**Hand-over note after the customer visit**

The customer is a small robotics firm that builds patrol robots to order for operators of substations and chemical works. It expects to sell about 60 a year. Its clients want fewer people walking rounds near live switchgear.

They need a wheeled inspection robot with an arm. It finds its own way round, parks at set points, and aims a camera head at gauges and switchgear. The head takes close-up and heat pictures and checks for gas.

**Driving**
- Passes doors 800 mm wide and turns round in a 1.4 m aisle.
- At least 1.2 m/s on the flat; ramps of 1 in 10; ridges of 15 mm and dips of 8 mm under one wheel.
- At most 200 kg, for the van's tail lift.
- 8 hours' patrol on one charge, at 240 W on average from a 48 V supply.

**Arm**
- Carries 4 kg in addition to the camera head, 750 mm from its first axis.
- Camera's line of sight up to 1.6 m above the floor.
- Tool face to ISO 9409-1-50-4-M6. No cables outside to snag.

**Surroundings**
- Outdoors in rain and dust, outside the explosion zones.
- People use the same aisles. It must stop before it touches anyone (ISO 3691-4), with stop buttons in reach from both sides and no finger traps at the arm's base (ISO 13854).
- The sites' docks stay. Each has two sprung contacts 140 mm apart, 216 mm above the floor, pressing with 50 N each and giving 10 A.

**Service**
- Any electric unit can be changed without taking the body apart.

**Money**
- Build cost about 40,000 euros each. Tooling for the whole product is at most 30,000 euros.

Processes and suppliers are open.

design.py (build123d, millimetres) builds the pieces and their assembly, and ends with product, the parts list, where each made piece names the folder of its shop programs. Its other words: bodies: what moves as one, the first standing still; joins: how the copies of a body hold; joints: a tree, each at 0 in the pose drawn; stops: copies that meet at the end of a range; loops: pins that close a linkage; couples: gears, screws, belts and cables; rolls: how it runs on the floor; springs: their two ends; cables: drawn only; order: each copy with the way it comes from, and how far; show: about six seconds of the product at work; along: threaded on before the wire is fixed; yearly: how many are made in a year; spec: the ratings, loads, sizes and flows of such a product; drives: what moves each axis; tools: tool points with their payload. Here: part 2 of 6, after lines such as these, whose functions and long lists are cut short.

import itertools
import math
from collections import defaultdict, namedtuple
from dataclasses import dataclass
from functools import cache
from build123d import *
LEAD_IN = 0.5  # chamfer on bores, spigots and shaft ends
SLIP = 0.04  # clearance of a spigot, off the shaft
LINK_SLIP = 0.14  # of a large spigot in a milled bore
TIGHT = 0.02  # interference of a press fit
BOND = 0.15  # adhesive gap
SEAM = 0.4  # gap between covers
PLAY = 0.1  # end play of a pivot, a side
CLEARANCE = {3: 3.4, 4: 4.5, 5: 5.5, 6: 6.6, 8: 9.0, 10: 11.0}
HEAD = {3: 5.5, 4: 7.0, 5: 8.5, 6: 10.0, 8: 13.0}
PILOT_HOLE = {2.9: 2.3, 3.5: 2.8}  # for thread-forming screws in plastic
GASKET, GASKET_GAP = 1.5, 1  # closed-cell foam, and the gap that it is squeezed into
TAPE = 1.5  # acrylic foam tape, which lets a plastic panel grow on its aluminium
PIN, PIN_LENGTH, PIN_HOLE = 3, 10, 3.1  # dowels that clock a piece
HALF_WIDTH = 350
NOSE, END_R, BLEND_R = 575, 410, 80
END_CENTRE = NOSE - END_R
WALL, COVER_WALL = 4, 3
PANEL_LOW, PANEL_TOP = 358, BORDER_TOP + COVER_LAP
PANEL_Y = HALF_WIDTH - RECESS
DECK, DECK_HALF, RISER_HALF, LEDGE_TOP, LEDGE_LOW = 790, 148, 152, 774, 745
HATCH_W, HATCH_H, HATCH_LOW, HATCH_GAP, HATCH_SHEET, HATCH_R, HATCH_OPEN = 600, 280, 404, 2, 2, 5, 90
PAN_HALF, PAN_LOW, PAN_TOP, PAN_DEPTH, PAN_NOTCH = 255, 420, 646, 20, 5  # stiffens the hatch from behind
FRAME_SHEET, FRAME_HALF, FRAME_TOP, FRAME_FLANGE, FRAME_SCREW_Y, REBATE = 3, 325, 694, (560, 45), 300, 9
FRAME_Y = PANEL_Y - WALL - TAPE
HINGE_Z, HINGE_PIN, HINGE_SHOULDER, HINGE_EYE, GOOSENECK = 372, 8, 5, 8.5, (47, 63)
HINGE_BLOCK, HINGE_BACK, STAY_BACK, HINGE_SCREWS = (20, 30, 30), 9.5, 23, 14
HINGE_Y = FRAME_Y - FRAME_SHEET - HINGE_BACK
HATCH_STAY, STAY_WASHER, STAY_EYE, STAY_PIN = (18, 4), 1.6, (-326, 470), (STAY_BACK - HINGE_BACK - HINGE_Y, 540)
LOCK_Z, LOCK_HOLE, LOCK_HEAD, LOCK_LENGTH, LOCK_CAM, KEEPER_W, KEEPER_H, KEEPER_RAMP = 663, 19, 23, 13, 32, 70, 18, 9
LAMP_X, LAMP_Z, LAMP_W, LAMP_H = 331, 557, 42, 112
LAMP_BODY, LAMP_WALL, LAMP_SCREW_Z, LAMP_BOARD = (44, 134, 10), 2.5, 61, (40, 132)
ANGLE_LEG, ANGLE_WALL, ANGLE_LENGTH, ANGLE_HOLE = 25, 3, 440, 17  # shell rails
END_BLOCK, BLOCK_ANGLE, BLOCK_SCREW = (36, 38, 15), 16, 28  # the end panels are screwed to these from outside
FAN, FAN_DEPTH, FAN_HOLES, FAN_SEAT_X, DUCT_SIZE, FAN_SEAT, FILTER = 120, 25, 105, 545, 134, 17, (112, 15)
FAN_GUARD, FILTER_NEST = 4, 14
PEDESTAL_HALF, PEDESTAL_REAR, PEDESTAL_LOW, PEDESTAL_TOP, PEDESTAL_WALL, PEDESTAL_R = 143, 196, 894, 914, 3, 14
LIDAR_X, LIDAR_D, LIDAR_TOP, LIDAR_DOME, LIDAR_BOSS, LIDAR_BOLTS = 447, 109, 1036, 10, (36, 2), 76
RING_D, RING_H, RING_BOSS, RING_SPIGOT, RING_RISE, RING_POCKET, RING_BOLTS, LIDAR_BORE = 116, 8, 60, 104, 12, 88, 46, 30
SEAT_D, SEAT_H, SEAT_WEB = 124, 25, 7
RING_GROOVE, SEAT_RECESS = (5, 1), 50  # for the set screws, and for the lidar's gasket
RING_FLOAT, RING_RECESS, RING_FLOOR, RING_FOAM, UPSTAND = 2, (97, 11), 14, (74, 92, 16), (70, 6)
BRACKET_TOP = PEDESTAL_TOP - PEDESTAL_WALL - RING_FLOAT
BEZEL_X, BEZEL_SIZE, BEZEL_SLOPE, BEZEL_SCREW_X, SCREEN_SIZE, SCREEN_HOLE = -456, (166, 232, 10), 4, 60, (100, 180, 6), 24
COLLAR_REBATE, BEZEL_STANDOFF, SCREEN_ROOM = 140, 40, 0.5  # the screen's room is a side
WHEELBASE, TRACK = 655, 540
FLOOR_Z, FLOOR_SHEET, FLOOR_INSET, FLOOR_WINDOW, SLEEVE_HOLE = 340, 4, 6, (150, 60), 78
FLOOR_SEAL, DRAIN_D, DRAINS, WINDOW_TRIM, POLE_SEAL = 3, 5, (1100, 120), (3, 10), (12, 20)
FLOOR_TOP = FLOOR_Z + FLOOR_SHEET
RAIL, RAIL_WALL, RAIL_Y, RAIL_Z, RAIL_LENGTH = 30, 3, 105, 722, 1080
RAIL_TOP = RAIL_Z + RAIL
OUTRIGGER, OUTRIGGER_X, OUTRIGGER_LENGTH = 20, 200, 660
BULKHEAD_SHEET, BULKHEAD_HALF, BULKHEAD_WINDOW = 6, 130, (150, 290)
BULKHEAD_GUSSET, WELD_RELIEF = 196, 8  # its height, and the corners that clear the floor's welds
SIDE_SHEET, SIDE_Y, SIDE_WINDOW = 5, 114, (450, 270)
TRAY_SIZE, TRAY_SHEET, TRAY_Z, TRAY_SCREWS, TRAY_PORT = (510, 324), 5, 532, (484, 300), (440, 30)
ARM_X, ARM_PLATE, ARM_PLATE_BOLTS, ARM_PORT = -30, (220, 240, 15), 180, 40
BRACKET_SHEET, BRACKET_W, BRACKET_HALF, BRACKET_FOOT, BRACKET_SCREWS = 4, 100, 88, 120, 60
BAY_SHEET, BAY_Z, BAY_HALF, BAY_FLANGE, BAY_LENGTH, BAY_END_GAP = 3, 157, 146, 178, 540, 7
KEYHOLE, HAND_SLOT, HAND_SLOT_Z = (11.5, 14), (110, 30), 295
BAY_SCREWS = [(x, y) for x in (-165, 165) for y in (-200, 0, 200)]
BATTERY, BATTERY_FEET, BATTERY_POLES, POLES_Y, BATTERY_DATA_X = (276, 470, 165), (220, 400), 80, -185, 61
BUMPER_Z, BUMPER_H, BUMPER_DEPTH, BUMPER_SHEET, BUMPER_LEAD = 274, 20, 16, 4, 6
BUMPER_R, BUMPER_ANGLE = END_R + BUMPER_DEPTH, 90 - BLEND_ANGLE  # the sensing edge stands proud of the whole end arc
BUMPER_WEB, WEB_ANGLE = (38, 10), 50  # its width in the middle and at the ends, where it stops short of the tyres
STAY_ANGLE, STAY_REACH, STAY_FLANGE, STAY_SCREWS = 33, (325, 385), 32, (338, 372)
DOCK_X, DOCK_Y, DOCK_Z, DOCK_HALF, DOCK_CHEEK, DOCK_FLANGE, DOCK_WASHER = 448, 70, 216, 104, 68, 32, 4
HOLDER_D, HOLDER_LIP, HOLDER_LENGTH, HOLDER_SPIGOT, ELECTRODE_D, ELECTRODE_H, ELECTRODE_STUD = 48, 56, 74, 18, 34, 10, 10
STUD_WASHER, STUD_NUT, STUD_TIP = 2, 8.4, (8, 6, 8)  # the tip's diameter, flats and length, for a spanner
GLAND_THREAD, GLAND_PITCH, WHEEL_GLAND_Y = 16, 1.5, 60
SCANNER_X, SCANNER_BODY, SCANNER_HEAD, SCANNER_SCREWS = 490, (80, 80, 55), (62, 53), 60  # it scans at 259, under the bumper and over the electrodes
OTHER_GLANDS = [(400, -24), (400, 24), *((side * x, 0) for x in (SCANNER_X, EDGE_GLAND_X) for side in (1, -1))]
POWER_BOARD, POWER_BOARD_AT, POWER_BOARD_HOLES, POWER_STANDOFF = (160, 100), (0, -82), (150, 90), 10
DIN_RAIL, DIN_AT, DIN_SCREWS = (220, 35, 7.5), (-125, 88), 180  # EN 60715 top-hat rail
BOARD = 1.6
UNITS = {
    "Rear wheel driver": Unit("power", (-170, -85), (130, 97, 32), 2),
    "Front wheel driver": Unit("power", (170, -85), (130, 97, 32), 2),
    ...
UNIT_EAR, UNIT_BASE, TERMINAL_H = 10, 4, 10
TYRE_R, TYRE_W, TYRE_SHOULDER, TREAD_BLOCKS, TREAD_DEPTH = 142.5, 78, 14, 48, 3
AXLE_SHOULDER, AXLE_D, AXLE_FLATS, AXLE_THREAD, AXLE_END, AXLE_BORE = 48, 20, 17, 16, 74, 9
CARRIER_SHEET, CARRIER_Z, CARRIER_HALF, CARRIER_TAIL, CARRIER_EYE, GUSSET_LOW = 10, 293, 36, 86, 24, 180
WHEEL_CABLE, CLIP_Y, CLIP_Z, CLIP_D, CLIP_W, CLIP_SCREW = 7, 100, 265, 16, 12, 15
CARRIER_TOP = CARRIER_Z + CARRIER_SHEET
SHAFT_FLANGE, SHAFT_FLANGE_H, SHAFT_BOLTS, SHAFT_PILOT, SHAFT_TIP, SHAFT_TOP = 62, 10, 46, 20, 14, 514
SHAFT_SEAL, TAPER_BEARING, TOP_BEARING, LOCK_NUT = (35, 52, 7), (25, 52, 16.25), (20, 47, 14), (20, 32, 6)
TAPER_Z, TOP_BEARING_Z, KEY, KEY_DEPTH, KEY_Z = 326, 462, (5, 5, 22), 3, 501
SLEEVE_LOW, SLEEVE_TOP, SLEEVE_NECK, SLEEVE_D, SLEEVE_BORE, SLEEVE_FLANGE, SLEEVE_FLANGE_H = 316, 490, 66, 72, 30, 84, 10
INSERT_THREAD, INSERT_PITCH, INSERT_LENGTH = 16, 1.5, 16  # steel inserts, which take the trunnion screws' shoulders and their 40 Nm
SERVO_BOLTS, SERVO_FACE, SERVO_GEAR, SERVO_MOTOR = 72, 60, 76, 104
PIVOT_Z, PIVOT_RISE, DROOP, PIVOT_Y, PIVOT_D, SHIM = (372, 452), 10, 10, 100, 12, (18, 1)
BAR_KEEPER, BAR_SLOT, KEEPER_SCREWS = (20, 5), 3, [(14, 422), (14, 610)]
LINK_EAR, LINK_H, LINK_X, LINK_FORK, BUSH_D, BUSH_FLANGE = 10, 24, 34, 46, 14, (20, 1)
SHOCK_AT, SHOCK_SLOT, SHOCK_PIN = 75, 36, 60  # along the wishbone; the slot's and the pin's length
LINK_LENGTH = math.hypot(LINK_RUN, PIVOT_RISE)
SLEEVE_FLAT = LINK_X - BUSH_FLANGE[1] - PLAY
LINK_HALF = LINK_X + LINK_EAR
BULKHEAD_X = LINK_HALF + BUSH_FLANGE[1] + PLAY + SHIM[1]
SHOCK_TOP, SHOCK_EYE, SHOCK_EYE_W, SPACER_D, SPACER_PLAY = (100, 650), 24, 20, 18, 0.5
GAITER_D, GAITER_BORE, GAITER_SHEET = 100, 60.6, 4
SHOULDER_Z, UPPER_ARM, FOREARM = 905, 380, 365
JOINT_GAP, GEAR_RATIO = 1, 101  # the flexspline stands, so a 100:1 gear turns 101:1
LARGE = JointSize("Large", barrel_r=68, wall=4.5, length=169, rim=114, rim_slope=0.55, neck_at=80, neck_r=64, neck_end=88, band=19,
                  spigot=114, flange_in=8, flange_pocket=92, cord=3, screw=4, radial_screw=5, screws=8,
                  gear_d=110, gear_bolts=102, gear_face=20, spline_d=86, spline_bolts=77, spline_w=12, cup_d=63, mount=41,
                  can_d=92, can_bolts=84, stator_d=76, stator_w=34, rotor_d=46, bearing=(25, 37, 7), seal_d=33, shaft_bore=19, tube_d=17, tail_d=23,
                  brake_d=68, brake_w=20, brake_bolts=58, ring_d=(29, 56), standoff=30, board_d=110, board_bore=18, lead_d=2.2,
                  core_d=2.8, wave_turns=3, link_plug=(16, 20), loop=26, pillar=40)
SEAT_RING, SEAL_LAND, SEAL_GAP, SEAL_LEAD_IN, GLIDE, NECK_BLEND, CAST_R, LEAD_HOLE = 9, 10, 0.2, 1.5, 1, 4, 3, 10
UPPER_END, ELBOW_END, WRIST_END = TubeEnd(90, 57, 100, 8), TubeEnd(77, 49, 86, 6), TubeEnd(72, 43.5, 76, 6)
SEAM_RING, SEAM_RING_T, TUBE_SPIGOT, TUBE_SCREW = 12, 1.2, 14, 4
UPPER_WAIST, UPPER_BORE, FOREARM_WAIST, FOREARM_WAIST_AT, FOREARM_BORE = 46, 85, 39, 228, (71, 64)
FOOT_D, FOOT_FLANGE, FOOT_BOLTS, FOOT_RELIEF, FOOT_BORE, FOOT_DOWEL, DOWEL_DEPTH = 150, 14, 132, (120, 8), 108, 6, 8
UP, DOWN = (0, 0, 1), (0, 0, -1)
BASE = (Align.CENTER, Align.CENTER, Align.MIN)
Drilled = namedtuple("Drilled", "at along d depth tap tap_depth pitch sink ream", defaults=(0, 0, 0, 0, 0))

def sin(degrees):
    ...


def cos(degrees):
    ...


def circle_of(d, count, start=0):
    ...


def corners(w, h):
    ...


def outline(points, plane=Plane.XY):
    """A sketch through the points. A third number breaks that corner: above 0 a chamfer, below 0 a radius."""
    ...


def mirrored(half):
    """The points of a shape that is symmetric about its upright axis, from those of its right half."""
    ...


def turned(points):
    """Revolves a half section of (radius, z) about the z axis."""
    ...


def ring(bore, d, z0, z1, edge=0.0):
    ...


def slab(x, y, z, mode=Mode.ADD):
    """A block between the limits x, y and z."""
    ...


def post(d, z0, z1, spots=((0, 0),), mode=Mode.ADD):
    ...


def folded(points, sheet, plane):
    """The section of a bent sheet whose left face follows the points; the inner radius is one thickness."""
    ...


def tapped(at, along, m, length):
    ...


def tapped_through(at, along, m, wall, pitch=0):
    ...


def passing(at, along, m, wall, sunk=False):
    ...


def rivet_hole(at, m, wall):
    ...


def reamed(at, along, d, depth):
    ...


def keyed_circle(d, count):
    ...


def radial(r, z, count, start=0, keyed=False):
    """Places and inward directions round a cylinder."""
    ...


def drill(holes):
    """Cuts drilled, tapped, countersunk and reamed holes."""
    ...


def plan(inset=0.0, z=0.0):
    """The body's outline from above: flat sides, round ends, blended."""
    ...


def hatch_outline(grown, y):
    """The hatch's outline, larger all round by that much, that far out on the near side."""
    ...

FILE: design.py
@cache
def make_screen_bezel():
    """It stands on four standoffs that pass through the cover, and holds the cover down through its gasket."""
    (length, width, height), spots = BEZEL_SIZE, corners(2 * BEZEL_SCREW_X, 2 * RAIL_Y)
    with BuildPart() as bezel:
        with BuildSketch(Plane.XY.offset(GASKET_GAP)):
            RectangleRounded(length, width, 12)
        extrude(amount=height - GASKET_GAP)
        chamfer(bezel.edges().group_by(Axis.Z)[-1], BEZEL_SLOPE)
        with Locations((0, 0, height)):
            Box(SCREEN_SIZE[0] + 2 * SCREEN_ROOM, SCREEN_SIZE[1] + 2 * SCREEN_ROOM, 2 * SCREEN_SIZE[2], mode=Mode.SUBTRACT)
        post(SCREEN_HOLE, 0, height, mode=Mode.SUBTRACT)
        post(CLEARANCE[4], 0, height, spots, Mode.SUBTRACT)
        post(HEAD[4] + 1, height - 5, height, spots, Mode.SUBTRACT)
        post(HEAD[4] + 2, 0, RAIL_TOP + BEZEL_STANDOFF - DECK, spots, Mode.SUBTRACT)
    return bezel.part


@cache
def make_bezel_gasket():
    length, width, _ = BEZEL_SIZE
    with BuildPart() as gasket:
        with BuildSketch():
            RectangleRounded(length - 1, width - 1, 11.5)
            RectangleRounded(length - 20, width - 44, 6, mode=Mode.SUBTRACT)
            with Locations(*corners(2 * BEZEL_SCREW_X, 2 * RAIL_Y)):
                Circle(HEAD[4] / 2 + 1, mode=Mode.SUBTRACT)
        extrude(amount=GASKET)
    return gasket.part


@cache
def make_hatch():
    with BuildPart() as hatch:
        extrude(hatch_outline(0, PANEL_Y), -HATCH_SHEET)
        with Locations(Plane((0, -PANEL_Y, LOCK_Z), z_dir=(0, 1, 0))):
            Cylinder(LOCK_HOLE / 2 + PLAY, 4 * HATCH_SHEET, mode=Mode.SUBTRACT)
    return hatch.part


def gooseneck(x):
    """The hinge's arm, which curves round the sill and its seal."""
    (inner, outer), root = GOOSENECK, STAY_EYE[1] - HINGE_Z - 14
    with BuildSketch(Plane((x, -HINGE_Y, HINGE_Z), x_dir=(0, 1, 0), z_dir=(1, 0, 0))) as arm:
        add(outline([(-HINGE_EYE, -HINGE_EYE, -8), (outer, -HINGE_EYE, -16), (outer, 35, -40), (0, root), (-HINGE_EYE, root)]))
        with BuildSketch(mode=Mode.SUBTRACT):
            Circle(inner)
            Rectangle(2 * inner, 2 * HINGE_EYE, mode=Mode.SUBTRACT)
        Circle(HINGE_PIN / 2 + PLAY, mode=Mode.SUBTRACT)
    return arm.sketch


@cache
def make_hatch_pan():
    """Bonded behind the hatch. Its side flanges run on into the hinges' arms."""
    face = HATCH_SHEET + BOND - PANEL_Y
    back = face + PAN_DEPTH
    with BuildPart() as pan:
        extrude(folded([(PAN_HALF, back), (PAN_HALF, face), (-PAN_HALF, face), (-PAN_HALF, back)], HATCH_SHEET, Plane.XY.offset(PAN_LOW + PAN_NOTCH)), PAN_TOP - PAN_LOW - 2 * PAN_NOTCH, dir=UP)
        extrude(folded([(back, PAN_LOW), (face, PAN_LOW), (face, PAN_TOP), (back, PAN_TOP)], HATCH_SHEET, Plane.YZ), PAN_HALF - PAN_NOTCH, both=True)
        for x in (-PAN_HALF, PAN_HALF - HATCH_SHEET):
            extrude(gooseneck(x), HATCH_SHEET, dir=(1, 0, 0))
        with BuildSketch(Plane.XZ):
            with Locations((0, (PAN_LOW + PAN_TOP) / 2)):
                RectangleRounded(2 * PAN_HALF - 3 * PAN_DEPTH, PAN_TOP - PAN_LOW - 3 * PAN_DEPTH, PAN_DEPTH)
        extrude(amount=PANEL_Y, mode=Mode.SUBTRACT)
        with BuildSketch(Plane.YZ):
            with Locations(STAY_EYE):
                Circle(3 + PLAY)
        extrude(amount=PAN_HALF, both=True, mode=Mode.SUBTRACT)
    return pan.part


HINGE_BLOCKS = [(PAN_HALF + SEAM, HINGE_Z), (PAN_HALF + STAY_WASHER + HINGE_SHOULDER, STAY_PIN[1])]  # inner face and height: the hinge's, the stay's
FRAME_SPOTS = [(x, -FRAME_SCREW_Y) for x in (-OUTRIGGER_X, OUTRIGGER_X)]


def hatch_frame_holes():
    return [passing((side * (x + HINGE_BLOCK[0] / 2), -FRAME_Y, z + k * HINGE_SCREWS / 2), (0, 1, 0), 4, FRAME_SHEET, sunk=True) for x, z in HINGE_BLOCKS for side in (-1, 1) for k in (-1, 1)]


def hatch_frame_outline():
    """Notched round the lamps."""
    notch, low, high = LAMP_X - LAMP_BODY[0] / 2 - 1, LAMP_Z - LAMP_BODY[1] / 2 - 2, LAMP_Z + LAMP_BODY[1] / 2 + 2
    return outline(mirrored([(FRAME_HALF, PANEL_LOW, -5), (FRAME_HALF, low), (notch, low), (notch, high), (FRAME_HALF, high), (FRAME_HALF, FRAME_TOP, -5)]), Plane.XZ.offset(FRAME_Y))


@cache
def make_hatch_frame():
    """Taped behind the side panel: the rebate for the hatch's seal, the seat of its hinges and stays, and the flange that hangs the side on the outriggers."""
    top, (ear_x, ear_z), (length, width) = RAIL_Z - OUTRIGGER, HINGE_BLOCKS[1], FRAME_FLANGE
    with BuildPart() as plate:
        extrude(hatch_frame_outline(), FRAME_SHEET, dir=(0, 1, 0))
        extrude(folded([(-FRAME_Y, LOCK_Z), (-FRAME_Y, top), (width - FRAME_Y, top)], FRAME_SHEET, Plane.YZ), length / 2, both=True)
        extrude(hatch_outline(-REBATE, FRAME_Y), -FRAME_SHEET, mode=Mode.SUBTRACT)
        with BuildSketch(Plane.XZ.offset(FRAME_Y)):
            with Locations(*mirrored([(ear_x + 20, ear_z)])):
                RectangleRounded(40, HINGE_BLOCK[2] + 6, 3)
        extrude(amount=-FRAME_SHEET)
        post(CLEARANCE[5], top - FRAME_SHEET, top, FRAME_SPOTS, Mode.SUBTRACT)
        drill(hatch_frame_holes())
    return plate.part


def hinge_block_holes():
    return [*(tapped((0, y, 0), DOWN, 6, 12) for y in (0, STAY_BACK - HINGE_BACK)), *(tapped((side * HINGE_SCREWS / 2, -HINGE_BACK, -HINGE_BLOCK[0] / 2), (0, 1, 0), 4, 11) for side in (-1, 1))]


@cache
def make_hinge_block():
    """About the hinge pin, which runs along z."""
    length, depth, height = HINGE_BLOCK
    with BuildPart() as block:
        slab((-height / 2, height / 2), (-HINGE_BACK, depth - HINGE_BACK), (-length, 0))
        drill(hinge_block_holes())
    return block.part


def stay_span(opened):
    """From the stay's eye on the hatch to its pin on the frame."""
    pivot = Vector(0, -HINGE_Y, HINGE_Z)
    return Vector(0, *STAY_PIN) - pivot - (Vector(0, *STAY_EYE) - pivot).rotate(Axis.X, opened)


@cache
def make_hatch_stay():
    """The end of its slot holds the open hatch level."""
    (width, sheet), near, far = HATCH_STAY, stay_span(0).length - 3, stay_span(HATCH_OPEN).length - BOND
    with BuildPart() as stay:
        with BuildSketch():
            SlotCenterPoint((far / 2, 0), (far, 0), width)
            SlotCenterPoint(((near + far) / 2, 0), (far, 0), HINGE_PIN + 2 * BOND, mode=Mode.SUBTRACT)
            Circle(HINGE_PIN / 2 + PLAY, mode=Mode.SUBTRACT)
        extrude(amount=sheet)
    return stay.part


@cache
def make_lock_keeper():
    """The cam climbs its ramp and draws the hatch onto the seal."""
    back, crest, low = FRAME_SHEET + BOND - FRAME_Y, LOCK_LENGTH - PLAY - PANEL_Y, FRAME_TOP - KEEPER_H
    with BuildPart() as keeper:
        extrude(outline([(back, FRAME_TOP), (back, low), (back + 1, low), (crest, low + KEEPER_RAMP), (crest, FRAME_TOP)], Plane.YZ), KEEPER_W / 2, both=True)
    return keeper.part


@cache
def make_lamp_lens():
    """Its face looks along +z; z = 0 is the outside of the side panel."""
    (width, height, depth), back = LAMP_BODY, -WALL - BOND
    with BuildPart() as lens:
        with BuildSketch():
            RectangleRounded(LAMP_W - 2 * BOND, LAMP_H - 2 * BOND, 2)
        extrude(amount=back)
        with BuildSketch(Plane.XY.offset(back)):
            RectangleRounded(width, height, 4)
        extrude(amount=-depth)
        with BuildSketch(Plane.XY.offset(-LAMP_WALL)):
            RectangleRounded(LAMP_W - 2 * LAMP_WALL, LAMP_H - 2 * LAMP_WALL, 3)
        extrude(amount=-2 * depth, mode=Mode.SUBTRACT)
        post(PILOT_HOLE[2.9], back - depth, back - 1, [(0, -LAMP_SCREW_Z), (0, LAMP_SCREW_Z)], Mode.SUBTRACT)
    return lens.part


@cache
def make_lamp_board():
    with BuildPart() as board:
        Box(*LAMP_BOARD, BOARD, align=BASE)
        post(3.2, 0, BOARD, [(0, -LAMP_SCREW_Z), (0, LAMP_SCREW_Z)], Mode.SUBTRACT)
    return board.part


def shell_rail_holes():
    return [passing((x, ANGLE_HOLE, 0), UP, 5, ANGLE_WALL) for x in (-OUTRIGGER_X, OUTRIGGER_X)]


@cache
def make_shell_rail():
    """An angle that is taped to the shell and screwed to the frame."""
    with BuildPart() as rail:
        extrude(outline([(0, 0), (ANGLE_LEG, 0), (ANGLE_LEG, ANGLE_WALL), (ANGLE_WALL, ANGLE_WALL), (ANGLE_WALL, ANGLE_LEG), (0, ANGLE_LEG)], Plane.YZ), ANGLE_LENGTH / 2, both=True)
        drill(shell_rail_holes())
    return rail.part


def end_block_holes():
    return [tapped((0, BLOCK_SCREW, 0), (-1, 0, 0), 4, 9)]


@cache
def make_end_block():
    """Welded to the frame by its edge y = 0."""
    length, height, thick = END_BLOCK
    with BuildPart() as block:
        extrude(outline([(-4, 0), (0, 12), (0, height), (-length / 2, height), (-length, 8), (-length, 0)]), thick / 2, both=True)
        drill(end_block_holes())
    return block.part


@cache
def make_fan_duct():
    """Carries the fan and its guard, which keeps the filter in its nest behind the air slots."""
    half, seat = DUCT_SIZE / 2, Plane.YZ.offset(FAN_SEAT_X)
    with BuildPart() as duct:
        extrude(plan(WALL + BOND, -half), DUCT_SIZE, dir=UP)
        slab((FAN_SEAT_X, NOSE), (-half, half), (-half, half), Mode.INTERSECT)
        slab((FAN_SEAT_X + FAN_SEAT, NOSE), (-FILTER[0] / 2, FILTER[0] / 2), (-FILTER[0] / 2, FILTER[0] / 2), Mode.SUBTRACT)
        with BuildSketch(seat):
            Circle(FILTER[0] / 2 - 4)
        extrude(amount=FAN_SEAT, mode=Mode.SUBTRACT)
        with BuildSketch(seat):
            Circle(FILTER[0] / 2)
            with Locations(*corners(FAN_HOLES, FAN_HOLES)):
                Circle(PILOT_HOLE[3.5] / 2)
        extrude(amount=FILTER_NEST, mode=Mode.SUBTRACT)
    return duct.part


# ================================================================ frame and what it carries
AXLES = [(x * WHEELBASE / 2, y * TRACK / 2) for x in (1, -1) for y in (1, -1)]
GLANDS = [(x, math.copysign(WHEEL_GLAND_Y, y)) for x, y in AXLES] + OTHER_GLANDS
STAYS = [Rot(0, 0, end) * Pos(END_CENTRE, 0, 0) * Rot(0, 0, side * STAY_ANGLE) for end in (0, 180) for side in (-1, 1)]
STAY_SPOTS = [(u, STAY_FLANGE - 11) for u in STAY_SCREWS]
DOCK_SPOTS = [(x, side * (DOCK_HALF + DOCK_FLANGE - 12)) for x in (DOCK_X - DOCK_CHEEK + 11, DOCK_X - 21) for side in (-1, 1)]
SHELL_RAIL_Y = HALF_WIDTH - WALL - TAPE
SCANNER_SPOTS = corners(SCANNER_SCREWS, SCANNER_SCREWS)


FLOOR_NUTS = {5: corners(2 * OUTRIGGER_X, 2 * (SHELL_RAIL_Y - ANGLE_HOLE)),
              6: BAY_SCREWS + DOCK_SPOTS + [tuple((stay * Pos(*spot)).position)[:2] for stay in STAYS for spot in STAY_SPOTS]}


def floor_holes():
    return [*(rivet_hole((*p, FLOOR_TOP), m, FLOOR_SHEET) for m, spots in FLOOR_NUTS.items() for p in spots),
            *(passing((side * SCANNER_X + x, y, FLOOR_TOP), DOWN, 5, FLOOR_SHEET) for side in (-1, 1) for x, y in SCANNER_SPOTS),
            *(tapped_through((*p, FLOOR_Z), UP, GLAND_THREAD, FLOOR_SHEET, GLAND_PITCH) for p in GLANDS)]


@cache
def make_floor():
    with BuildPart() as floor:
        extrude(plan(FLOOR_INSET, FLOOR_Z), FLOOR_SHEET, dir=UP)
        with BuildSketch(Plane.XY.offset(FLOOR_Z)):
            with Locations((0, POLES_Y)):  # the battery's poles are reached through the near hatch
                RectangleRounded(*FLOOR_WINDOW, 20)
            with Locations(*AXLES):
                Circle(SLEEVE_HOLE / 2)
            with Locations(*corners(*DRAINS)):
                Circle(DRAIN_D / 2)
        extrude(amount=FLOOR_SHEET, mode=Mode.SUBTRACT)
        drill(floor_holes())
    return floor.part


BAR_SPOTS = [*((PIVOT_Y, z + PIVOT_RISE) for z in PIVOT_Z), SHOCK_TOP]


def bulkhead_holes():
    face = BULKHEAD_SHEET / 2
    return [*(reamed((face, y, z), (-1, 0, 0), PIVOT_D, BULKHEAD_SHEET + 3) for y, z in mirrored(BAR_SPOTS)),
            *(tapped_through((face, y, z), (-1, 0, 0), 5, BULKHEAD_SHEET) for y, z in mirrored([(PIVOT_Y + y, z) for y, z in KEEPER_SCREWS]))]


@cache
def make_bulkhead():
    """Stands across the robot on each side of an axle. The pivot bars lie in its holes, which are reamed in line after welding."""
    with BuildPart() as bulkhead:
        extrude(outline(mirrored([(BULKHEAD_HALF, FLOOR_TOP), (BULKHEAD_HALF, RAIL_Z, 15)]), Plane.YZ), BULKHEAD_SHEET / 2, both=True)
        with BuildSketch(Plane.YZ):
            with Locations((0, (FLOOR_TOP + RAIL_Z) / 2)):
                RectangleRounded(*BULKHEAD_WINDOW, 25)
        extrude(amount=BULKHEAD_SHEET, both=True, mode=Mode.SUBTRACT)
        drill(bulkhead_holes())
    return bulkhead.part


@cache
def make_bulkhead_gusset():
    """Ties an axle's two bulkheads to each other and to the floor, behind the wishbones, whose thrust in braking it carries."""
    with BuildPart() as gusset:
        extrude(outline(mirrored([(BULKHEAD_X, 0, WELD_RELIEF), (BULKHEAD_X, BULKHEAD_GUSSET)])), BULKHEAD_SHEET, dir=UP)
    return gusset.part


def side_wall_holes():
    return [tapped_through((x, y, SIDE_SHEET), DOWN, 5, SIDE_SHEET) for x, y in corners(*TRAY_SCREWS)]


@cache
def make_side_wall():
    """Drawn flat about the middle of its tray."""
    half, top, notch = WHEELBASE / 2 - BULKHEAD_X - BULKHEAD_SHEET, RAIL_Z - TRAY_Z, OUTRIGGER / 2 + PLAY
    edge = [(half, FLOOR_TOP - TRAY_Z), (half, top), (OUTRIGGER_X + notch, top), (OUTRIGGER_X + notch, top - OUTRIGGER), (OUTRIGGER_X - notch, top - OUTRIGGER), (OUTRIGGER_X - notch, top)]
    with BuildPart() as wall:
        extrude(outline(mirrored(edge)), SIDE_SHEET, dir=UP)
        with BuildSketch():
            RectangleRounded(*SIDE_WINDOW, 25)
        extrude(amount=SIDE_SHEET, mode=Mode.SUBTRACT)
        drill(side_wall_holes())
    return wall.part


def square_tube(size, length):
    with BuildSketch(Plane.YZ) as section:
        Rectangle(size, size)
        Rectangle(size - 2 * RAIL_WALL, size - 2 * RAIL_WALL, mode=Mode.SUBTRACT)
    extrude(section.sketch, length / 2, both=True)


RAIL_NUTS = [(m, x + side * span / 2) for m, x, span in ((8, ARM_X, ARM_PLATE_BOLTS), (5, LIDAR_X, BRACKET_SCREWS), (4, BEZEL_X, 2 * BEZEL_SCREW_X)) for side in (-1, 1)]


def top_rail_holes():
    return [rivet_hole((x, 0, RAIL / 2), m, RAIL_WALL) for m, x in RAIL_NUTS]


@cache
def make_top_rail():
    with BuildPart() as rail:
        square_tube(RAIL, RAIL_LENGTH)
        drill(top_rail_holes())
    return rail.part


def outrigger_holes():
    return [rivet_hole((side * FRAME_SCREW_Y, 0, OUTRIGGER / 2), 5, RAIL_WALL) for side in (-1, 1)]


@cache
def make_outrigger():
    with BuildPart() as outrigger:
        square_tube(OUTRIGGER, OUTRIGGER_LENGTH)
        drill(outrigger_holes())
    return outrigger.part


FOOT_SPOTS, DOWEL_SPOTS = circle_of(FOOT_BOLTS, 4, 45), circle_of(FOOT_BOLTS, 2)
PLATE_SPOTS = corners(ARM_PLATE_BOLTS, 2 * RAIL_Y)


def arm_plate_holes():
    thick = ARM_PLATE[2]
    return [*(passing((x, y, thick), DOWN, 8, thick) for x, y in FOOT_SPOTS + PLATE_SPOTS), *(reamed((x, y, thick), DOWN, FOOT_DOWEL, DOWEL_DEPTH + 1) for x, y in DOWEL_SPOTS)]


@cache
def make_arm_plate():
    length, width, thick = ARM_PLATE
    with BuildPart() as plate:
        with BuildSketch():
            RectangleRounded(length, width, 12)
        extrude(amount=thick)
        post(ARM_PORT, 0, thick, mode=Mode.SUBTRACT)
        drill(arm_plate_holes())
    return plate.part


def unit_screws(unit):
    spots = corners(unit.size[0] + UNIT_EAR, unit.size[1] - 2 * UNIT_EAR)
    return spots if unit.screws == 4 else [(-(unit.size[0] + UNIT_EAR) / 2, 0), ((unit.size[0] + UNIT_EAR) / 2, 0)]


def tray_holes(tray):
    spots = [(4, u.at[0] + x, u.at[1] + y) for u in UNITS.values() if u.tray == tray for x, y in unit_screws(u)]
    if tray == "power":
        spots += [(3, POWER_BOARD_AT[0] + x, POWER_BOARD_AT[1] + y) for x, y in corners(*POWER_BOARD_HOLES)]
        spots += [(4, DIN_AT[0] + side * DIN_SCREWS / 2, DIN_AT[1]) for side in (-1, 1)]
    return [tapped_through((x, y, TRAY_SHEET), DOWN, m, TRAY_SHEET) for m, x, y in spots]


@cache
def make_tray(tray):
    with BuildPart() as plate:
        with BuildSketch():
            RectangleRounded(*TRAY_SIZE, 8)
            with Locations(*corners(*TRAY_SCREWS)):
                Circle(CLEARANCE[5] / 2, mode=Mode.SUBTRACT)
            SlotOverall(*TRAY_PORT, mode=Mode.SUBTRACT)  # cable port
        extrude(amount=TRAY_SHEET)
        drill(tray_holes(tray))
    return plate.part


RING_PINS, SEAT_PIN = circle_of(RING_BOLTS, 2), ((RING_SPIGOT + RING_POCKET) / 4, 0)  # they give the lidar its heading


def lidar_bracket_holes():
    return [*(tapped_through((x, y, BRACKET_TOP), DOWN, 4, BRACKET_SHEET) for x, y in circle_of(RING_BOLTS, 4, 45)),
            *(Drilled((x, y, BRACKET_TOP), DOWN, PIN_HOLE, BRACKET_SHEET + 1) for x, y in RING_PINS)]


@cache
def make_lidar_bracket():
    top, foot = BRACKET_TOP, RAIL_TOP + BRACKET_SHEET
    hat = [(-BRACKET_FOOT, foot), (-BRACKET_HALF, foot), (-BRACKET_HALF, top), (BRACKET_HALF, top), (BRACKET_HALF, foot), (BRACKET_FOOT, foot)]
    with BuildPart() as bracket:
        extrude(folded(hat, BRACKET_SHEET, Plane.YZ), BRACKET_W / 2, both=True)
        post(LIDAR_BORE, DECK, top, mode=Mode.SUBTRACT)
        post(CLEARANCE[5], RAIL_TOP, foot, corners(BRACKET_SCREWS, 2 * RAIL_Y), Mode.SUBTRACT)
        drill(lidar_bracket_holes())
    return bracket.part


LIDAR_SET_SCREWS = radial(SEAT_D / 2, RING_RISE / 2, 4, 45)[:2]
RING_GROOVE_Z = [RING_H + (RING_RISE + side * RING_GROOVE[0]) / 2 for side in (-1, 1)]


RING_FOOT = BRACKET_TOP - PEDESTAL_TOP


def lidar_ring_holes():
    return [*(passing((x, y, RING_FLOOR), DOWN, 4, RING_FLOOR - RING_FOOT) for x, y in circle_of(RING_BOLTS, 4, 45)),
            *(reamed((x, y, RING_FOOT), UP, PIN, PIN_LENGTH - 3) for x, y in RING_PINS), reamed((*SEAT_PIN, RING_H + RING_RISE - BOND), DOWN, PIN, PIN_LENGTH - 3)]


@cache
def make_lidar_ring(recessed=True):
    """z = 0 is the pedestal's top. The recess roofs the gasket and the pedestal's upstand."""
    top, spigot, (low, high) = RING_H + RING_RISE - BOND, (RING_SPIGOT - LINK_SLIP) / 2, RING_GROOVE_Z
    groove = [(spigot, low), (spigot - RING_GROOVE[1], low), (spigot - RING_GROOVE[1], high), (spigot, high)]
    recess = [(RING_BOSS / 2, RING_RECESS[1]), (RING_RECESS[0] / 2, RING_RECESS[1]), (RING_RECESS[0] / 2, RING_FLOAT)] if recessed else [(RING_BOSS / 2, RING_FLOAT)]
    with BuildPart() as lidar_ring:
        turned([(LIDAR_BORE / 2, RING_FOOT, LEAD_IN), (RING_BOSS / 2, RING_FOOT, LEAD_IN), *recess, (RING_D / 2, RING_FLOAT, LEAD_IN), (RING_D / 2, RING_H, LEAD_IN),
                (spigot, RING_H), *groove, (spigot, top, LEAD_IN), (RING_POCKET / 2, top, LEAD_IN), (RING_POCKET / 2, RING_FLOOR), (LIDAR_BORE / 2, RING_FLOOR, LEAD_IN)])
        drill(lidar_ring_holes())
    return lidar_ring.part


def lidar_seat_holes():
    wall = (SEAT_D - RING_SPIGOT) / 2
    return [*(passing((x, y, RING_RISE), UP, 4, SEAT_WEB) for x, y in circle_of(LIDAR_BOLTS, 4)), *(tapped_through(at, along, 4, wall) for at, along in LIDAR_SET_SCREWS),
            Drilled((*SEAT_PIN, RING_RISE), UP, PIN_HOLE, SEAT_WEB - 2.5)]

@cache
def make_lidar_seat():
    web, nest = RING_RISE + SEAT_WEB, LIDAR_D / 2 + PLAY
    with BuildPart() as seat:
        turned([(RING_SPIGOT / 2, 0, LEAD_IN), (SEAT_D / 2, 0, 1), (SEAT_D / 2, SEAT_H, 1), (nest, SEAT_H, LEAD_IN), (nest, web),
                (SEAT_RECESS / 2, web), (SEAT_RECESS / 2, web - GASKET_GAP), (LIDAR_BORE / 2, web - GASKET_GAP, LEAD_IN), (LIDAR_BORE / 2, RING_RISE, LEAD_IN), (RING_SPIGOT / 2, RING_RISE)])
        drill(lidar_seat_holes())
    return seat.part


@cache
def make_lidar_ring_gasket():
    with BuildPart() as gasket:
        ring(*RING_FOAM[:2], 0, RING_FOAM[2])
    return gasket.part


@cache
def make_lidar_gasket():
    with BuildPart() as gasket:
        ring(LIDAR_BORE + 4, SEAT_RECESS - 1, 0, GASKET)
    return gasket.part


@cache
def make_battery_bay():
    """A tub under the floor, which drains at its corners. It hangs by four keyholes on the slackened screws, and has a grip at each end for two people."""
    low, flange, half, rim = BAY_Z + BAY_SHEET, BAY_LENGTH / 2 - BAY_END_GAP, BAY_HALF - BAY_SHEET, FLOOR_Z - 1
    tub = [(-BAY_FLANGE, FLOOR_Z), (-half, FLOOR_Z), (-half, low), (half, low), (half, FLOOR_Z), (BAY_FLANGE, FLOOR_Z)]
    ends = [(BAY_SHEET - BAY_LENGTH / 2, rim), (BAY_SHEET - BAY_LENGTH / 2, low), (BAY_LENGTH / 2 - BAY_SHEET, low), (BAY_LENGTH / 2 - BAY_SHEET, rim)]
    with BuildPart() as bay:
        extrude(folded(tub, BAY_SHEET, Plane.XZ), flange, both=True)
        extrude(folded(ends, BAY_SHEET, Plane.YZ), BAY_HALF - BAY_END_GAP, both=True)
        post(CLEARANCE[6], BAY_Z, FLOOR_Z, BAY_SCREWS + corners(*BATTERY_FEET), Mode.SUBTRACT)
        with BuildSketch(Plane.XY.offset(FLOOR_Z)):
            with Locations(*((x, y + KEYHOLE[1]) for x, y in BAY_SCREWS if y)):
                Circle(KEYHOLE[0] / 2)
                Rectangle(CLEARANCE[6], KEYHOLE[1], align=(Align.CENTER, Align.MAX))
        extrude(amount=-BAY_SHEET, mode=Mode.SUBTRACT)
        with BuildSketch(Plane.XZ):
            with Locations((0, HAND_SLOT_Z)):
                SlotOverall(*HAND_SLOT)
        extrude(amount=BAY_LENGTH, both=True, mode=Mode.SUBTRACT)
    return bay.part


def round_bumper(section, angle):
    start = Plane((0, 0, 0), x_dir=(cos(angle), -sin(angle), 0), z_dir=(-sin(angle), -cos(angle), 0))
    return revolve(outline(section, start), Axis.Z, 2 * angle, mode=Mode.PRIVATE)


@cache
def make_bumper_rail():
    inner, top = END_R - BUMPER_SHEET, BUMPER_Z + BUMPER_H
    with BuildPart() as rail:
        add(round_bumper([(inner, BUMPER_Z), (END_R, BUMPER_Z), (END_R, top), (inner, top)], BUMPER_ANGLE))
        with Locations(Location((END_R, 0, BUMPER_Z + BUMPER_H / 2), (0, 90, 0))):
            Cylinder(BUMPER_LEAD / 2, 4 * BUMPER_SHEET, mode=Mode.SUBTRACT)
    return rail.part


@cache
def make_bumper_web():
    """A crescent that stiffens the rail from behind."""
    outer = END_R - BUMPER_SHEET - PLAY
    middle, end = (outer - width for width in BUMPER_WEB)
    tips = lambda r: [(r * cos(WEB_ANGLE), side * r * sin(WEB_ANGLE)) for side in (-1, 1)]
    with BuildPart() as web:
        with BuildSketch(Plane.XY.offset(BUMPER_Z)):
            with BuildLine():
                for r, crown in ((outer, outer), (end, middle)):
                    ThreePointArc(tips(r)[0], (crown, 0), tips(r)[1])
                for a, b in zip(tips(outer), tips(end)):
                    Line(a, b)
            make_face()
        extrude(amount=BUMPER_SHEET, dir=UP)
    return web.part


@cache
def make_bumper_stay():
    """Drawn along a radius of the bumper."""
    (inner, outer), tip, top = STAY_REACH, END_R - BUMPER_SHEET - PLAY, BUMPER_Z + BUMPER_H - 3
    side = [(inner, FLOOR_Z), (inner, top + 16, -10), (tip - 32, BUMPER_Z + BUMPER_SHEET, -10), (tip, BUMPER_Z + BUMPER_SHEET), (tip, top), (outer, top + 16, -10), (outer, FLOOR_Z)]
    with BuildPart() as stay:
        extrude(folded([(-BUMPER_SHEET / 2, BUMPER_Z), (-BUMPER_SHEET / 2, FLOOR_Z), (STAY_FLANGE, FLOOR_Z)], BUMPER_SHEET, Plane.YZ), BUMPER_R, dir=(1, 0, 0))
        extrude(outline(side, Plane.XZ), 2 * STAY_FLANGE, both=True, mode=Mode.INTERSECT)
        post(CLEARANCE[6], FLOOR_Z - BUMPER_SHEET, FLOOR_Z, STAY_SPOTS, Mode.SUBTRACT)
    return stay.part


@cache
def make_dock_bracket():
    """A channel whose cheeks lead the push of docking into the floor. The electrodes are fixed pads; the dock's contacts are the sprung ones."""
    back, low, top, half = DOCK_X - DOCK_CHEEK, DOCK_Z - HOLDER_D / 2, FLOOR_Z - 2.5 * BRACKET_SHEET, DOCK_HALF - BRACKET_SHEET
    with BuildPart() as bracket:
        extrude(folded([(half, top - 10), (half, FLOOR_Z), (DOCK_HALF + DOCK_FLANGE, FLOOR_Z)], BRACKET_SHEET, Plane.YZ.offset(back)), DOCK_CHEEK - 2.5 * BRACKET_SHEET, dir=(1, 0, 0))
        mirror(about=Plane.XZ)
        extrude(folded([(back, DOCK_HALF), (DOCK_X, DOCK_HALF), (DOCK_X, -DOCK_HALF), (back, -DOCK_HALF)], BRACKET_SHEET, Plane.XY.offset(low)), top - low, dir=UP)
        extrude(outline([(back, low), (DOCK_X - 7 * BRACKET_SHEET, low), (back, top - 30)], Plane.XZ), DOCK_HALF, both=True, mode=Mode.SUBTRACT)
        post(CLEARANCE[6], FLOOR_Z - BRACKET_SHEET, FLOOR_Z, DOCK_SPOTS, Mode.SUBTRACT)
        with BuildSketch(Plane.YZ.offset(DOCK_X)):
            with Locations((-DOCK_Y, DOCK_Z), (DOCK_Y, DOCK_Z)):
                Circle(HOLDER_SPIGOT / 2 + BOND)
        extrude(amount=-BRACKET_SHEET, mode=Mode.SUBTRACT)
    return bracket.part


@cache
def make_electrode_holder():
    """Insulates a charging electrode; its spigot lines the bracket's hole."""
    bore, nest, back = CLEARANCE[ELECTRODE_STUD] / 2, HOLDER_LENGTH - ELECTRODE_H, LEAD_IN - BRACKET_SHEET
    with BuildPart() as holder:
        turned([(bore, back), (HOLDER_SPIGOT / 2, back, LEAD_IN), (HOLDER_SPIGOT / 2, 0), (HOLDER_D / 2, 0, 1), (HOLDER_D / 2, HOLDER_LENGTH - 22), (HOLDER_LIP / 2, HOLDER_LENGTH - 8),
                (HOLDER_LIP / 2, HOLDER_LENGTH, 1), (ELECTRODE_D / 2 + PLAY, HOLDER_LENGTH, LEAD_IN), (ELECTRODE_D / 2 + PLAY, nest), (bore, nest, LEAD_IN)])
    return holder.part


ELECTRODE_TAIL = (-BRACKET_SHEET - 29, 4)  # the threaded length of the stud
ELECTRODE_END = ELECTRODE_TAIL[0] - STUD_TIP[2]


@cache
def make_electrode():
    """A spanner on the flats holds it while its two nuts are drawn against the lug between them, so that no plastic lies in the contact."""
    nest, (tail, _), (tip, flats, _) = HOLDER_LENGTH - ELECTRODE_H, ELECTRODE_TAIL, STUD_TIP
    with BuildPart() as electrode:
        turned([(0, ELECTRODE_END), (tip / 2, ELECTRODE_END, LEAD_IN), (tip / 2, tail), (ELECTRODE_STUD / 2, tail + 1), (ELECTRODE_STUD / 2, nest), (ELECTRODE_D / 2, nest, LEAD_IN),
                (ELECTRODE_D / 2, HOLDER_LENGTH + 2, 1.5), (0, HOLDER_LENGTH + 2)])
        for side in (-1, 1):
            slab((side * flats / 2, side * tip), (-tip, tip), (ELECTRODE_END, tail), Mode.SUBTRACT)
    return electrode.part


@cache
def make_power_board():
    with BuildPart() as board:
        Box(*POWER_BOARD, BOARD, align=BASE)
        post(3.2, 0, BOARD, corners(*POWER_BOARD_HOLES), Mode.SUBTRACT)
    return board.part


# ================================================================ wheel corner
SHAFT_SPOTS = circle_of(SHAFT_BOLTS, 4, 45)


def carrier_plate_holes():
    return [reamed((0, 0, CARRIER_SHEET), DOWN, SHAFT_PILOT, CARRIER_SHEET + 3), *(passing((x, y, 0), UP, 6, CARRIER_SHEET, sunk=True) for x, y in SHAFT_SPOTS)]


@cache
def make_carrier_plate():
    half = [(CARRIER_HALF + 6, CARRIER_HALF, -30), (CARRIER_HALF + 6, -AXLE_SHOULDER - CARRIER_SHEET - 8, -5), (CARRIER_SHEET, -CARRIER_TAIL - 4, -5)]
    with BuildPart() as plate:
        extrude(outline(mirrored(half)), CARRIER_SHEET, dir=UP)
        drill(carrier_plate_holes())
    return plate.part


def axle_section(play):
    with BuildSketch() as section:
        Circle(AXLE_D / 2 + play)
        Rectangle(AXLE_FLATS + 2 * play, 2 * AXLE_D, mode=Mode.INTERSECT)
    return section.sketch


@cache
def make_carrier_upright():
    """Drawn flat about the axle, whose flats its hole takes."""
    with BuildPart() as upright:
        extrude(outline(mirrored([(CARRIER_EYE - 2, -CARRIER_EYE, -20), (CARRIER_HALF, CARRIER_Z - TYRE_R)])), CARRIER_SHEET, dir=UP)
        extrude(axle_section(PLAY), CARRIER_SHEET, dir=UP, mode=Mode.SUBTRACT)
    return upright.part


def carrier_gusset_holes():
    return [tapped_through((CLIP_Y - CLIP_SCREW - AXLE_SHOULDER - CARRIER_SHEET, CLIP_Z - CARRIER_Z, 0), UP, 5, CARRIER_SHEET)]


@cache
def make_carrier_gusset():
    """Its ear carries the clip that holds the motor's connector."""
    back, low = AXLE_SHOULDER + CARRIER_SHEET, GUSSET_LOW - CARRIER_Z
    reach, ear = CARRIER_TAIL - back, CLIP_Y - CLIP_D / 2 - 1 - back
    with BuildPart() as gusset:
        extrude(outline([(0, 0, 8), (0, low), (8, low), (ear, CLIP_Z - CARRIER_Z - CLIP_W, -10), (ear, -8), (reach, 0)]), CARRIER_SHEET, dir=UP)
        drill(carrier_gusset_holes())
    return gusset.part


NUT_Z, CONE_SEAT = TOP_BEARING_Z + TOP_BEARING[2], TAPER_BEARING[0] + TIGHT
SHAFT_THREAD = (NUT_Z - 1, NUT_Z + LOCK_NUT[2] + 3)  # M20 x 1 for the KM4 lock nut


def steering_shaft_holes():
    return [tapped_through((x, y, CARRIER_TOP), UP, 6, SHAFT_FLANGE_H) for x, y in SHAFT_SPOTS]


def keyseat():
    """DIN 6885, form A."""
    with BuildSketch(Plane((SHAFT_TIP / 2, 0, KEY_Z), x_dir=UP, z_dir=(1, 0, 0)).offset(-KEY_DEPTH)) as seat:
        SlotOverall(KEY[2], KEY[0])
    return seat.sketch


@cache
def make_steering_shaft(stock=0.0):
    """Stock is left on the seal's land and the cone's seat, which are ground. The top bearing stays off its shoulder, so that the nut sets the preload."""
    pilot, flange, cone, waist = (SHAFT_PILOT - SLIP) / 2, CARRIER_TOP + SHAFT_FLANGE_H, TAPER_Z + TAPER_BEARING[2], TAPER_BEARING[0] / 2 - 0.5
    seal, seat, top, tip = SHAFT_SEAL[0] / 2 + stock, CONE_SEAT / 2 + stock, TOP_BEARING[0] / 2, (SHAFT_TIP - TIGHT) / 2
    with BuildPart() as shaft:
        turned([(0, CARRIER_TOP - 6), (pilot, CARRIER_TOP - 6, LEAD_IN), (pilot, CARRIER_TOP), (SHAFT_FLANGE / 2, CARRIER_TOP, LEAD_IN), (SHAFT_FLANGE / 2, flange, LEAD_IN),
                (seal, flange), (seal, TAPER_Z, 1), (seat, TAPER_Z), (seat, cone), (waist, cone + 2), (waist, TOP_BEARING_Z - 1, LEAD_IN), (top, TOP_BEARING_Z - 1),
                (top, SHAFT_THREAD[1], 1), (tip, SHAFT_THREAD[1]), (tip, SHAFT_TOP, LEAD_IN), (0, SHAFT_TOP)])
        extrude(keyseat(), KEY[1], mode=Mode.SUBTRACT)
        drill(steering_shaft_holes())
    return shaft.part


SERVO_SPOTS = circle_of(SERVO_BOLTS, 4)
SLEEVE_PADS = [(z - LINK_H / 2, z + LINK_H / 2 + 3) for z in PIVOT_Z]


def sleeve_holes():
    wall = SLEEVE_FLAT - math.sqrt(SLEEVE_BORE ** 2 - INSERT_THREAD ** 2) / 2  # at the hole's side
    return [*(tapped_through((side * SLEEVE_FLAT, 0, z), (-side, 0, 0), INSERT_THREAD, wall, INSERT_PITCH) for z in PIVOT_Z for side in (-1, 1)),
            *(tapped_through((x, y, SLEEVE_TOP), DOWN, 5, SLEEVE_FLANGE_H) for x, y in SERVO_SPOTS)]


@cache
def make_steering_sleeve():
    cup, flange, (low, _), (_, high) = TAPER_Z + TAPER_BEARING[2], SLEEVE_TOP - SLEEVE_FLANGE_H, *SLEEVE_PADS
    neck, body, bore = SLEEVE_NECK / 2 - 1, SLEEVE_D / 2, SLEEVE_BORE / 2
    with BuildPart() as sleeve:
        turned([(TAPER_BEARING[1] / 2, SLEEVE_LOW, LEAD_IN), (neck, SLEEVE_LOW, 1), (neck, low - 2), (body, low), (body, high), (neck, high), (neck, flange), (SLEEVE_FLANGE / 2, flange),
                (SLEEVE_FLANGE / 2, SLEEVE_TOP, LEAD_IN), (TOP_BEARING[1] / 2, SLEEVE_TOP, LEAD_IN), (TOP_BEARING[1] / 2, TOP_BEARING_Z), (TOP_BEARING[1] / 2 - 3, TOP_BEARING_Z),
                (bore, TOP_BEARING_Z - 6), (bore, cup + 8), (TAPER_BEARING[1] / 2 - 3, cup), (TAPER_BEARING[1] / 2, cup)])
        for side in (-1, 1):  # flats for the wishbones
            slab((side * SLEEVE_FLAT, side * SLEEVE_D), (-body, body), (low - 2, high), Mode.SUBTRACT)
        drill(sleeve_holes())
    return sleeve.part


def wishbone_holes():
    pin_end = SHOCK_PIN + 1
    return [*(reamed((side * LINK_HALF, y, 0), (-side, 0, 0), BUSH_D, LINK_EAR + 3) for side in (-1, 1) for y in (0, -LINK_LENGTH)),
            reamed((LINK_HALF, -SHOCK_AT, 0), (-1, 0, 0), PIVOT_D, pin_end), tapped_through((-LINK_HALF, -SHOCK_AT, 0), (1, 0, 0), 10, 2 * LINK_HALF - pin_end)]


def wishbone_outline():
    with BuildSketch() as shape:
        with Locations((0, -LINK_LENGTH / 2)):
            RectangleRounded(2 * LINK_HALF, LINK_LENGTH + LINK_H + 2, 2)
        with Locations((0, LINK_X), (0, -LINK_LENGTH - LINK_X)):
            SlotOverall(2 * (LINK_FORK + LINK_X), 2 * LINK_X, rotation=90, mode=Mode.SUBTRACT)
    return shape.sketch


def shock_slot():
    with BuildSketch() as slot:
        with Locations((0, -SHOCK_AT)):
            RectangleRounded(SHOCK_EYE_W + 2 * PLAY, SHOCK_SLOT, 5.5)
    return slot.sketch


@cache
def make_wishbone():
    """Forked round the steering sleeve at y = 0 and round the pivot bar; the same piece above and below."""
    with BuildPart() as wishbone:
        extrude(wishbone_outline(), LINK_H / 2, both=True)
        extrude(shock_slot(), LINK_H / 2, both=True, mode=Mode.SUBTRACT)
        drill(wishbone_holes())
    return wishbone.part


BAR_ENDS = (-BULKHEAD_X - BULKHEAD_SHEET - 1, BULKHEAD_X + BULKHEAD_SHEET + 2 * BAR_KEEPER[1] + 1)
KEEPER_AT = BULKHEAD_X + BULKHEAD_SHEET + BAR_KEEPER[1] / 2


def keeper_slot():
    with BuildSketch(Plane((PIVOT_D / 2 - BAR_SLOT, 0, KEEPER_AT), x_dir=UP, z_dir=(1, 0, 0))) as slot:
        SlotOverall(2 * PIVOT_D, BAR_KEEPER[1] + 2 * BOND, rotation=90)
    return slot.sketch


@cache
def make_pivot_bar():
    """Pushed through both bulkheads, so that it is in double shear and nothing draws them together; shims set the wishbone's end play."""
    with BuildPart() as bar:
        ring(0, PIVOT_D - SLIP, *BAR_ENDS, 1)
        extrude(keeper_slot(), BAR_SLOT, mode=Mode.SUBTRACT)
    return bar.part


@cache
def make_bar_keeper():
    """Its edge lies in the slots of a corner's three bars, and keeps them from sliding and turning."""
    (width, thick), edge = BAR_KEEPER, PIVOT_D / 2 - BAR_SLOT
    low, high = BAR_SPOTS[0][1] - PIVOT_D, SHOCK_TOP[1] + PIVOT_D
    with BuildPart() as keeper:
        extrude(outline([(edge, low), (edge + width, low, -5), (edge + width, high, -5), (edge, high)]), thick / 2, both=True)
        post(CLEARANCE[5], -thick, thick, KEEPER_SCREWS, Mode.SUBTRACT)
    return keeper.part


@cache
def make_shock_spacer():
    """Keeps a shock absorber's upper eye in the middle of its bar."""
    with BuildPart() as spacer:
        ring(PIVOT_D + PLAY, SPACER_D, 0, BULKHEAD_X - SHOCK_EYE_W / 2 - SPACER_PLAY, LEAD_IN)
    return spacer.part


@cache
def make_gaiter():
    with BuildPart() as gaiter:
        ring(GAITER_BORE, GAITER_D, 0, GAITER_SHEET)
    return gaiter.part


# ================================================================ arm
# A joint is drawn about its axis: the output looks along +z, the housing's front face is z = 0, and its neck points along +x.
def about_neck(points, z):
    """A solid of (distance along the neck, radius), revolved about the neck's axis at height z."""
    return revolve(outline(points, Plane.XY.offset(z)), Axis((0, 0, z), (1, 0, 0)), mode=Mode.PRIVATE)


def round_neck(x, r, z, count, keyed=False):
    """Places and inward directions round a neck."""
    return [((x, a, z + b), (0, -a / r, -b / r)) for a, b in (keyed_circle(2 * r, count) if keyed else circle_of(2 * r, count, 180 / count))]


def rim_plane(depth, slope):
    """The slanted plane of a housing's rim or a cap's band, looking to the rear."""
    return Plane((0, 0, -depth), x_dir=(1, 0, -slope), z_dir=(-slope, 0, -1))


def neck_sizes(s, end):
    """Where a neck ends, the band's width and seat, the bore and its depth, and the screws; end is None on a neck that takes an output flange."""
    if end:
        return end.at, SEAM_RING, end.r - SEAM_RING_T, end.spigot, TUBE_SPIGOT + 1, TUBE_SCREW, end.screws
    return s.neck_end, s.band, s.band_r, s.spigot, s.band - JOINT_GAP, s.radial_screw, s.screws


def neck_screws(s, end):
    at, band, seat, _, _, _, count = neck_sizes(s, end)
    return round_neck(at - band / 2, seat, -s.neck_at, count, keyed=not end)


def housing_holes(s, end=None):
    _, _, seat, bore, _, m, _ = neck_sizes(s, end)
    return [*(tapped_through((x, y, -s.seat), DOWN, s.screw, SEAT_RING) for x, y in circle_of(s.gear_bolts, s.screws, 180 / s.screws)),
            *(passing(at, along, m, seat - bore / 2, sunk=True) for at, along in neck_screws(s, end))]


@cache
def housing_form(s, end, stock=0.0):
    """The outside of a joint housing as cast: barrel, neck and the blend between them."""
    at, band, *_ = neck_sizes(s, end)
    taper = [(at - band - 3 * (s.neck_r - end.r), s.neck_r, -40), (at - band, end.r), (at + stock, end.r)] if end else [(at + stock, s.neck_r)]
    with BuildPart() as form:
        post(2 * s.barrel_r, -s.length - 20, stock)
        add(about_neck([(0, 0), (0, s.neck_r), *taper, (at + stock, 0)], -s.neck_at))
        fillet([e for e in form.edges() if e.geom_type not in (GeomType.LINE, GeomType.CIRCLE)], NECK_BLEND if not end or s is LARGE else 3)
        split(bisect_by=rim_plane(s.rim + stock, s.rim_slope), keep=Keep.BOTTOM)
    return form.part


@cache
def housing_core(s, end, stock, beyond):
    """The room that the sand core leaves, with stock on the faces that are machined, running on beyond the three mouths."""
    at, _, _, bore, depth, _, _ = neck_sizes(s, end)
    room, neck, land, seat = s.barrel_r - s.wall, s.neck_r - s.wall, s.spigot / 2 + SEAL_GAP - stock, s.can_d / 2 - stock
    ring_front, ring_back, mouth = stock - s.seat, -s.seat - SEAT_RING, bore / 2 - 2
    with BuildPart() as bridge:  # the seat of the motor housing runs on across the neck's opening
        turned([(seat, ring_front, 1), (room, ring_front, -CAST_R), (room, ring_front + CAST_R + 1), (s.barrel_r - 0.5, ring_front + CAST_R + 1),
                (s.barrel_r - 0.5, ring_back - CAST_R - 1), (room, ring_back - CAST_R - 1), (room, ring_back, -CAST_R), (seat, ring_back, 1)])
    with BuildPart() as core:
        turned([(0, beyond), (land, beyond), (land, -SEAL_LAND), (room, land - room - SEAL_LAND), (room, -s.length - beyond), (0, -s.length - beyond)])
        add(about_neck([(0, 0), (0, neck), (at - depth - 2 - 3 * (neck - mouth), neck), (at - depth - 2, mouth), (at + beyond, mouth), (at + beyond, 0)], -s.neck_at))
        add(bridge.part, mode=Mode.SUBTRACT)
    return core.part


def neck_seats(at, band, seat, bore, depth, z):
    """What is machined from a neck: the bore for the spigot, and the seat of the band."""
    far = seat + 10
    return [about_neck([(at - depth, 0), (at - depth, bore / 2), (at - LEAD_IN, bore / 2), (at + 1, bore / 2 + 1 + LEAD_IN), (at + 1, 0)], z),
            about_neck([(at - band, seat), (at - band, far), (at + 1, far), (at + 1, seat)], z)]


CAST_STOCK = 2


@cache
def make_housing(s, end=None):
    land, spot = s.spigot / 2 + SEAL_GAP, s.gear_d / 2 + 1
    with BuildPart() as seats:
        turned([(0, 1), (land + (1 + SEAL_LEAD_IN) * sin(30) / cos(30), 1), (land, -SEAL_LEAD_IN), (land, -SEAL_LAND - 3), (spot, -SEAL_LAND - 3), (spot, -s.seat), (s.can_d / 2, -s.seat, LEAD_IN),
                (s.can_d / 2, -s.seat - SEAT_RING - 1), (0, -s.seat - SEAT_RING - 1)])
    with BuildPart() as housing:
        add(housing_form(s, end))
        add(housing_core(s, end, CAST_STOCK, 5), mode=Mode.SUBTRACT)
        add([seats.part, *neck_seats(*neck_sizes(s, end)[:5], -s.neck_at)], mode=Mode.SUBTRACT)
        drill(housing_holes(s, end))
    return housing.part


def egg(r, tip_r, tip_at, length):
    """A ball that runs out along +x in a tangent cone, and on as a cylinder."""
    touch = math.degrees(math.atan2(tip_r, tip_at) + math.acos(r / math.hypot(tip_r, tip_at)))
    with BuildSketch() as half:
        with BuildLine():
            ThreePointArc((-r, 0), (-r * cos(45), r * sin(45)), (r * cos(touch), r * sin(touch)))
            Polyline((r * cos(touch), r * sin(touch)), (tip_at, tip_r), (length, tip_r), (length, 0), (-r, 0))
        make_face()
    return revolve(half.sketch, Axis.X, mode=Mode.PRIVATE)


@cache
def elbow_form(stock=0.0):
    with BuildPart() as form:
        add(egg(LARGE.barrel_r, ELBOW_END.r, ELBOW_END.at - SEAM_RING, ELBOW_END.at + stock))
        post(2 * LARGE.neck_r, 0, LARGE.neck_end + stock)
    return form.part


@cache
def elbow_core(beyond):
    s, mouth, neck = LARGE, LARGE.spigot / 2 - 2, LARGE.neck_r - LARGE.wall
    with BuildPart() as core:
        add(egg(s.barrel_r - s.wall, ELBOW_END.spigot / 2 - 2, ELBOW_END.at - SEAM_RING, ELBOW_END.at + beyond))
        turned([(0, 0), (neck - 2, 0), (neck - 2, s.neck_end - s.band - 10), (mouth, s.neck_end - s.band - 2), (mouth, s.neck_end + beyond), (0, s.neck_end + beyond)])
    return core.part


def flange_socket_screws(s, mouth):
    """Places and directions of the radial screws in a socket for an output flange whose mouth looks along +z at that height."""
    return radial(s.band_r, mouth - s.band / 2, s.screws, keyed=True)


def flange_socket_holes(s, mouth):
    return [passing(at, along, s.radial_screw, s.band_r - s.spigot / 2, sunk=True) for at, along in flange_socket_screws(s, mouth)]


ELBOW_SCREWS = round_neck(ELBOW_END.at - SEAM_RING / 2, ELBOW_END.r - SEAM_RING_T, 0, ELBOW_END.screws)


def elbow_holes():
    wall = ELBOW_END.r - SEAM_RING_T - ELBOW_END.spigot / 2
    return [*flange_socket_holes(LARGE, LARGE.neck_end), *(passing(at, along, TUBE_SCREW, wall, sunk=True) for at, along in ELBOW_SCREWS)]


@cache
def make_elbow():
    """Drawn about the middle of its ball: J3's flange comes in from +z, the forearm from +x."""
    with BuildPart() as elbow:
        add(elbow_form())
        add(elbow_core(5), mode=Mode.SUBTRACT)
        add(neck_seats(*neck_sizes(LARGE, ELBOW_END)[:5], 0), mode=Mode.SUBTRACT)
        add([cut.rotate(Axis.Y, -90) for cut in neck_seats(*neck_sizes(LARGE, None)[:5], 0)], mode=Mode.SUBTRACT)
        drill(elbow_holes())
    return elbow.part


def tube_holes(length, first, second, bores):
    return [tapped_through(at, along, TUBE_SCREW, (end.spigot - bore) / 2)
            for end, z, bore in ((first, first.at - SEAM_RING / 2, bores[0]), (second, length - second.at + SEAM_RING / 2, bores[1]))
            for at, along in radial(end.spigot / 2, z, end.screws, 180 / end.screws)]


def waisted_tube(length, first, second, waist, inside):
    """The half section of an arm tube along z, measured from the joint axis at its first end: two spigots and a hollow arc between them."""
    z0, z1 = first.at, length - second.at
    r0, r1 = (first.spigot - LINK_SLIP) / 2, (second.spigot - LINK_SLIP) / 2
    low, high = z0 - TUBE_SPIGOT, z1 + TUBE_SPIGOT
    with BuildSketch(Plane.XZ) as half:
        with BuildLine():
            ThreePointArc((first.r, z0 + 1), waist, (second.r, z1 - 1))
            Polyline((second.r, z1 - 1), (second.r, z1), (r1, z1), (r1, high - LEAD_IN), (r1 - LEAD_IN, high), (inside[0][0], high), *inside[1:-1],
                     (inside[-1][0], low), (r0 - LEAD_IN, low), (r0, low + LEAD_IN), (r0, z0), (first.r, z0), (first.r, z0 + 1))
        make_face()
    return half.sketch


def upper_arm_holes():
    return tube_holes(UPPER_ARM, UPPER_END, UPPER_END, (UPPER_BORE, UPPER_BORE))


@cache
def make_upper_arm():
    with BuildPart() as tube:
        revolve(waisted_tube(UPPER_ARM, UPPER_END, UPPER_END, (UPPER_WAIST, UPPER_ARM / 2), [(UPPER_BORE / 2, 0), (UPPER_BORE / 2, 0)]), Axis.Z)
        drill(upper_arm_holes())
    return tube.part


def forearm_holes():
    return tube_holes(FOREARM, ELBOW_END, WRIST_END, FOREARM_BORE)
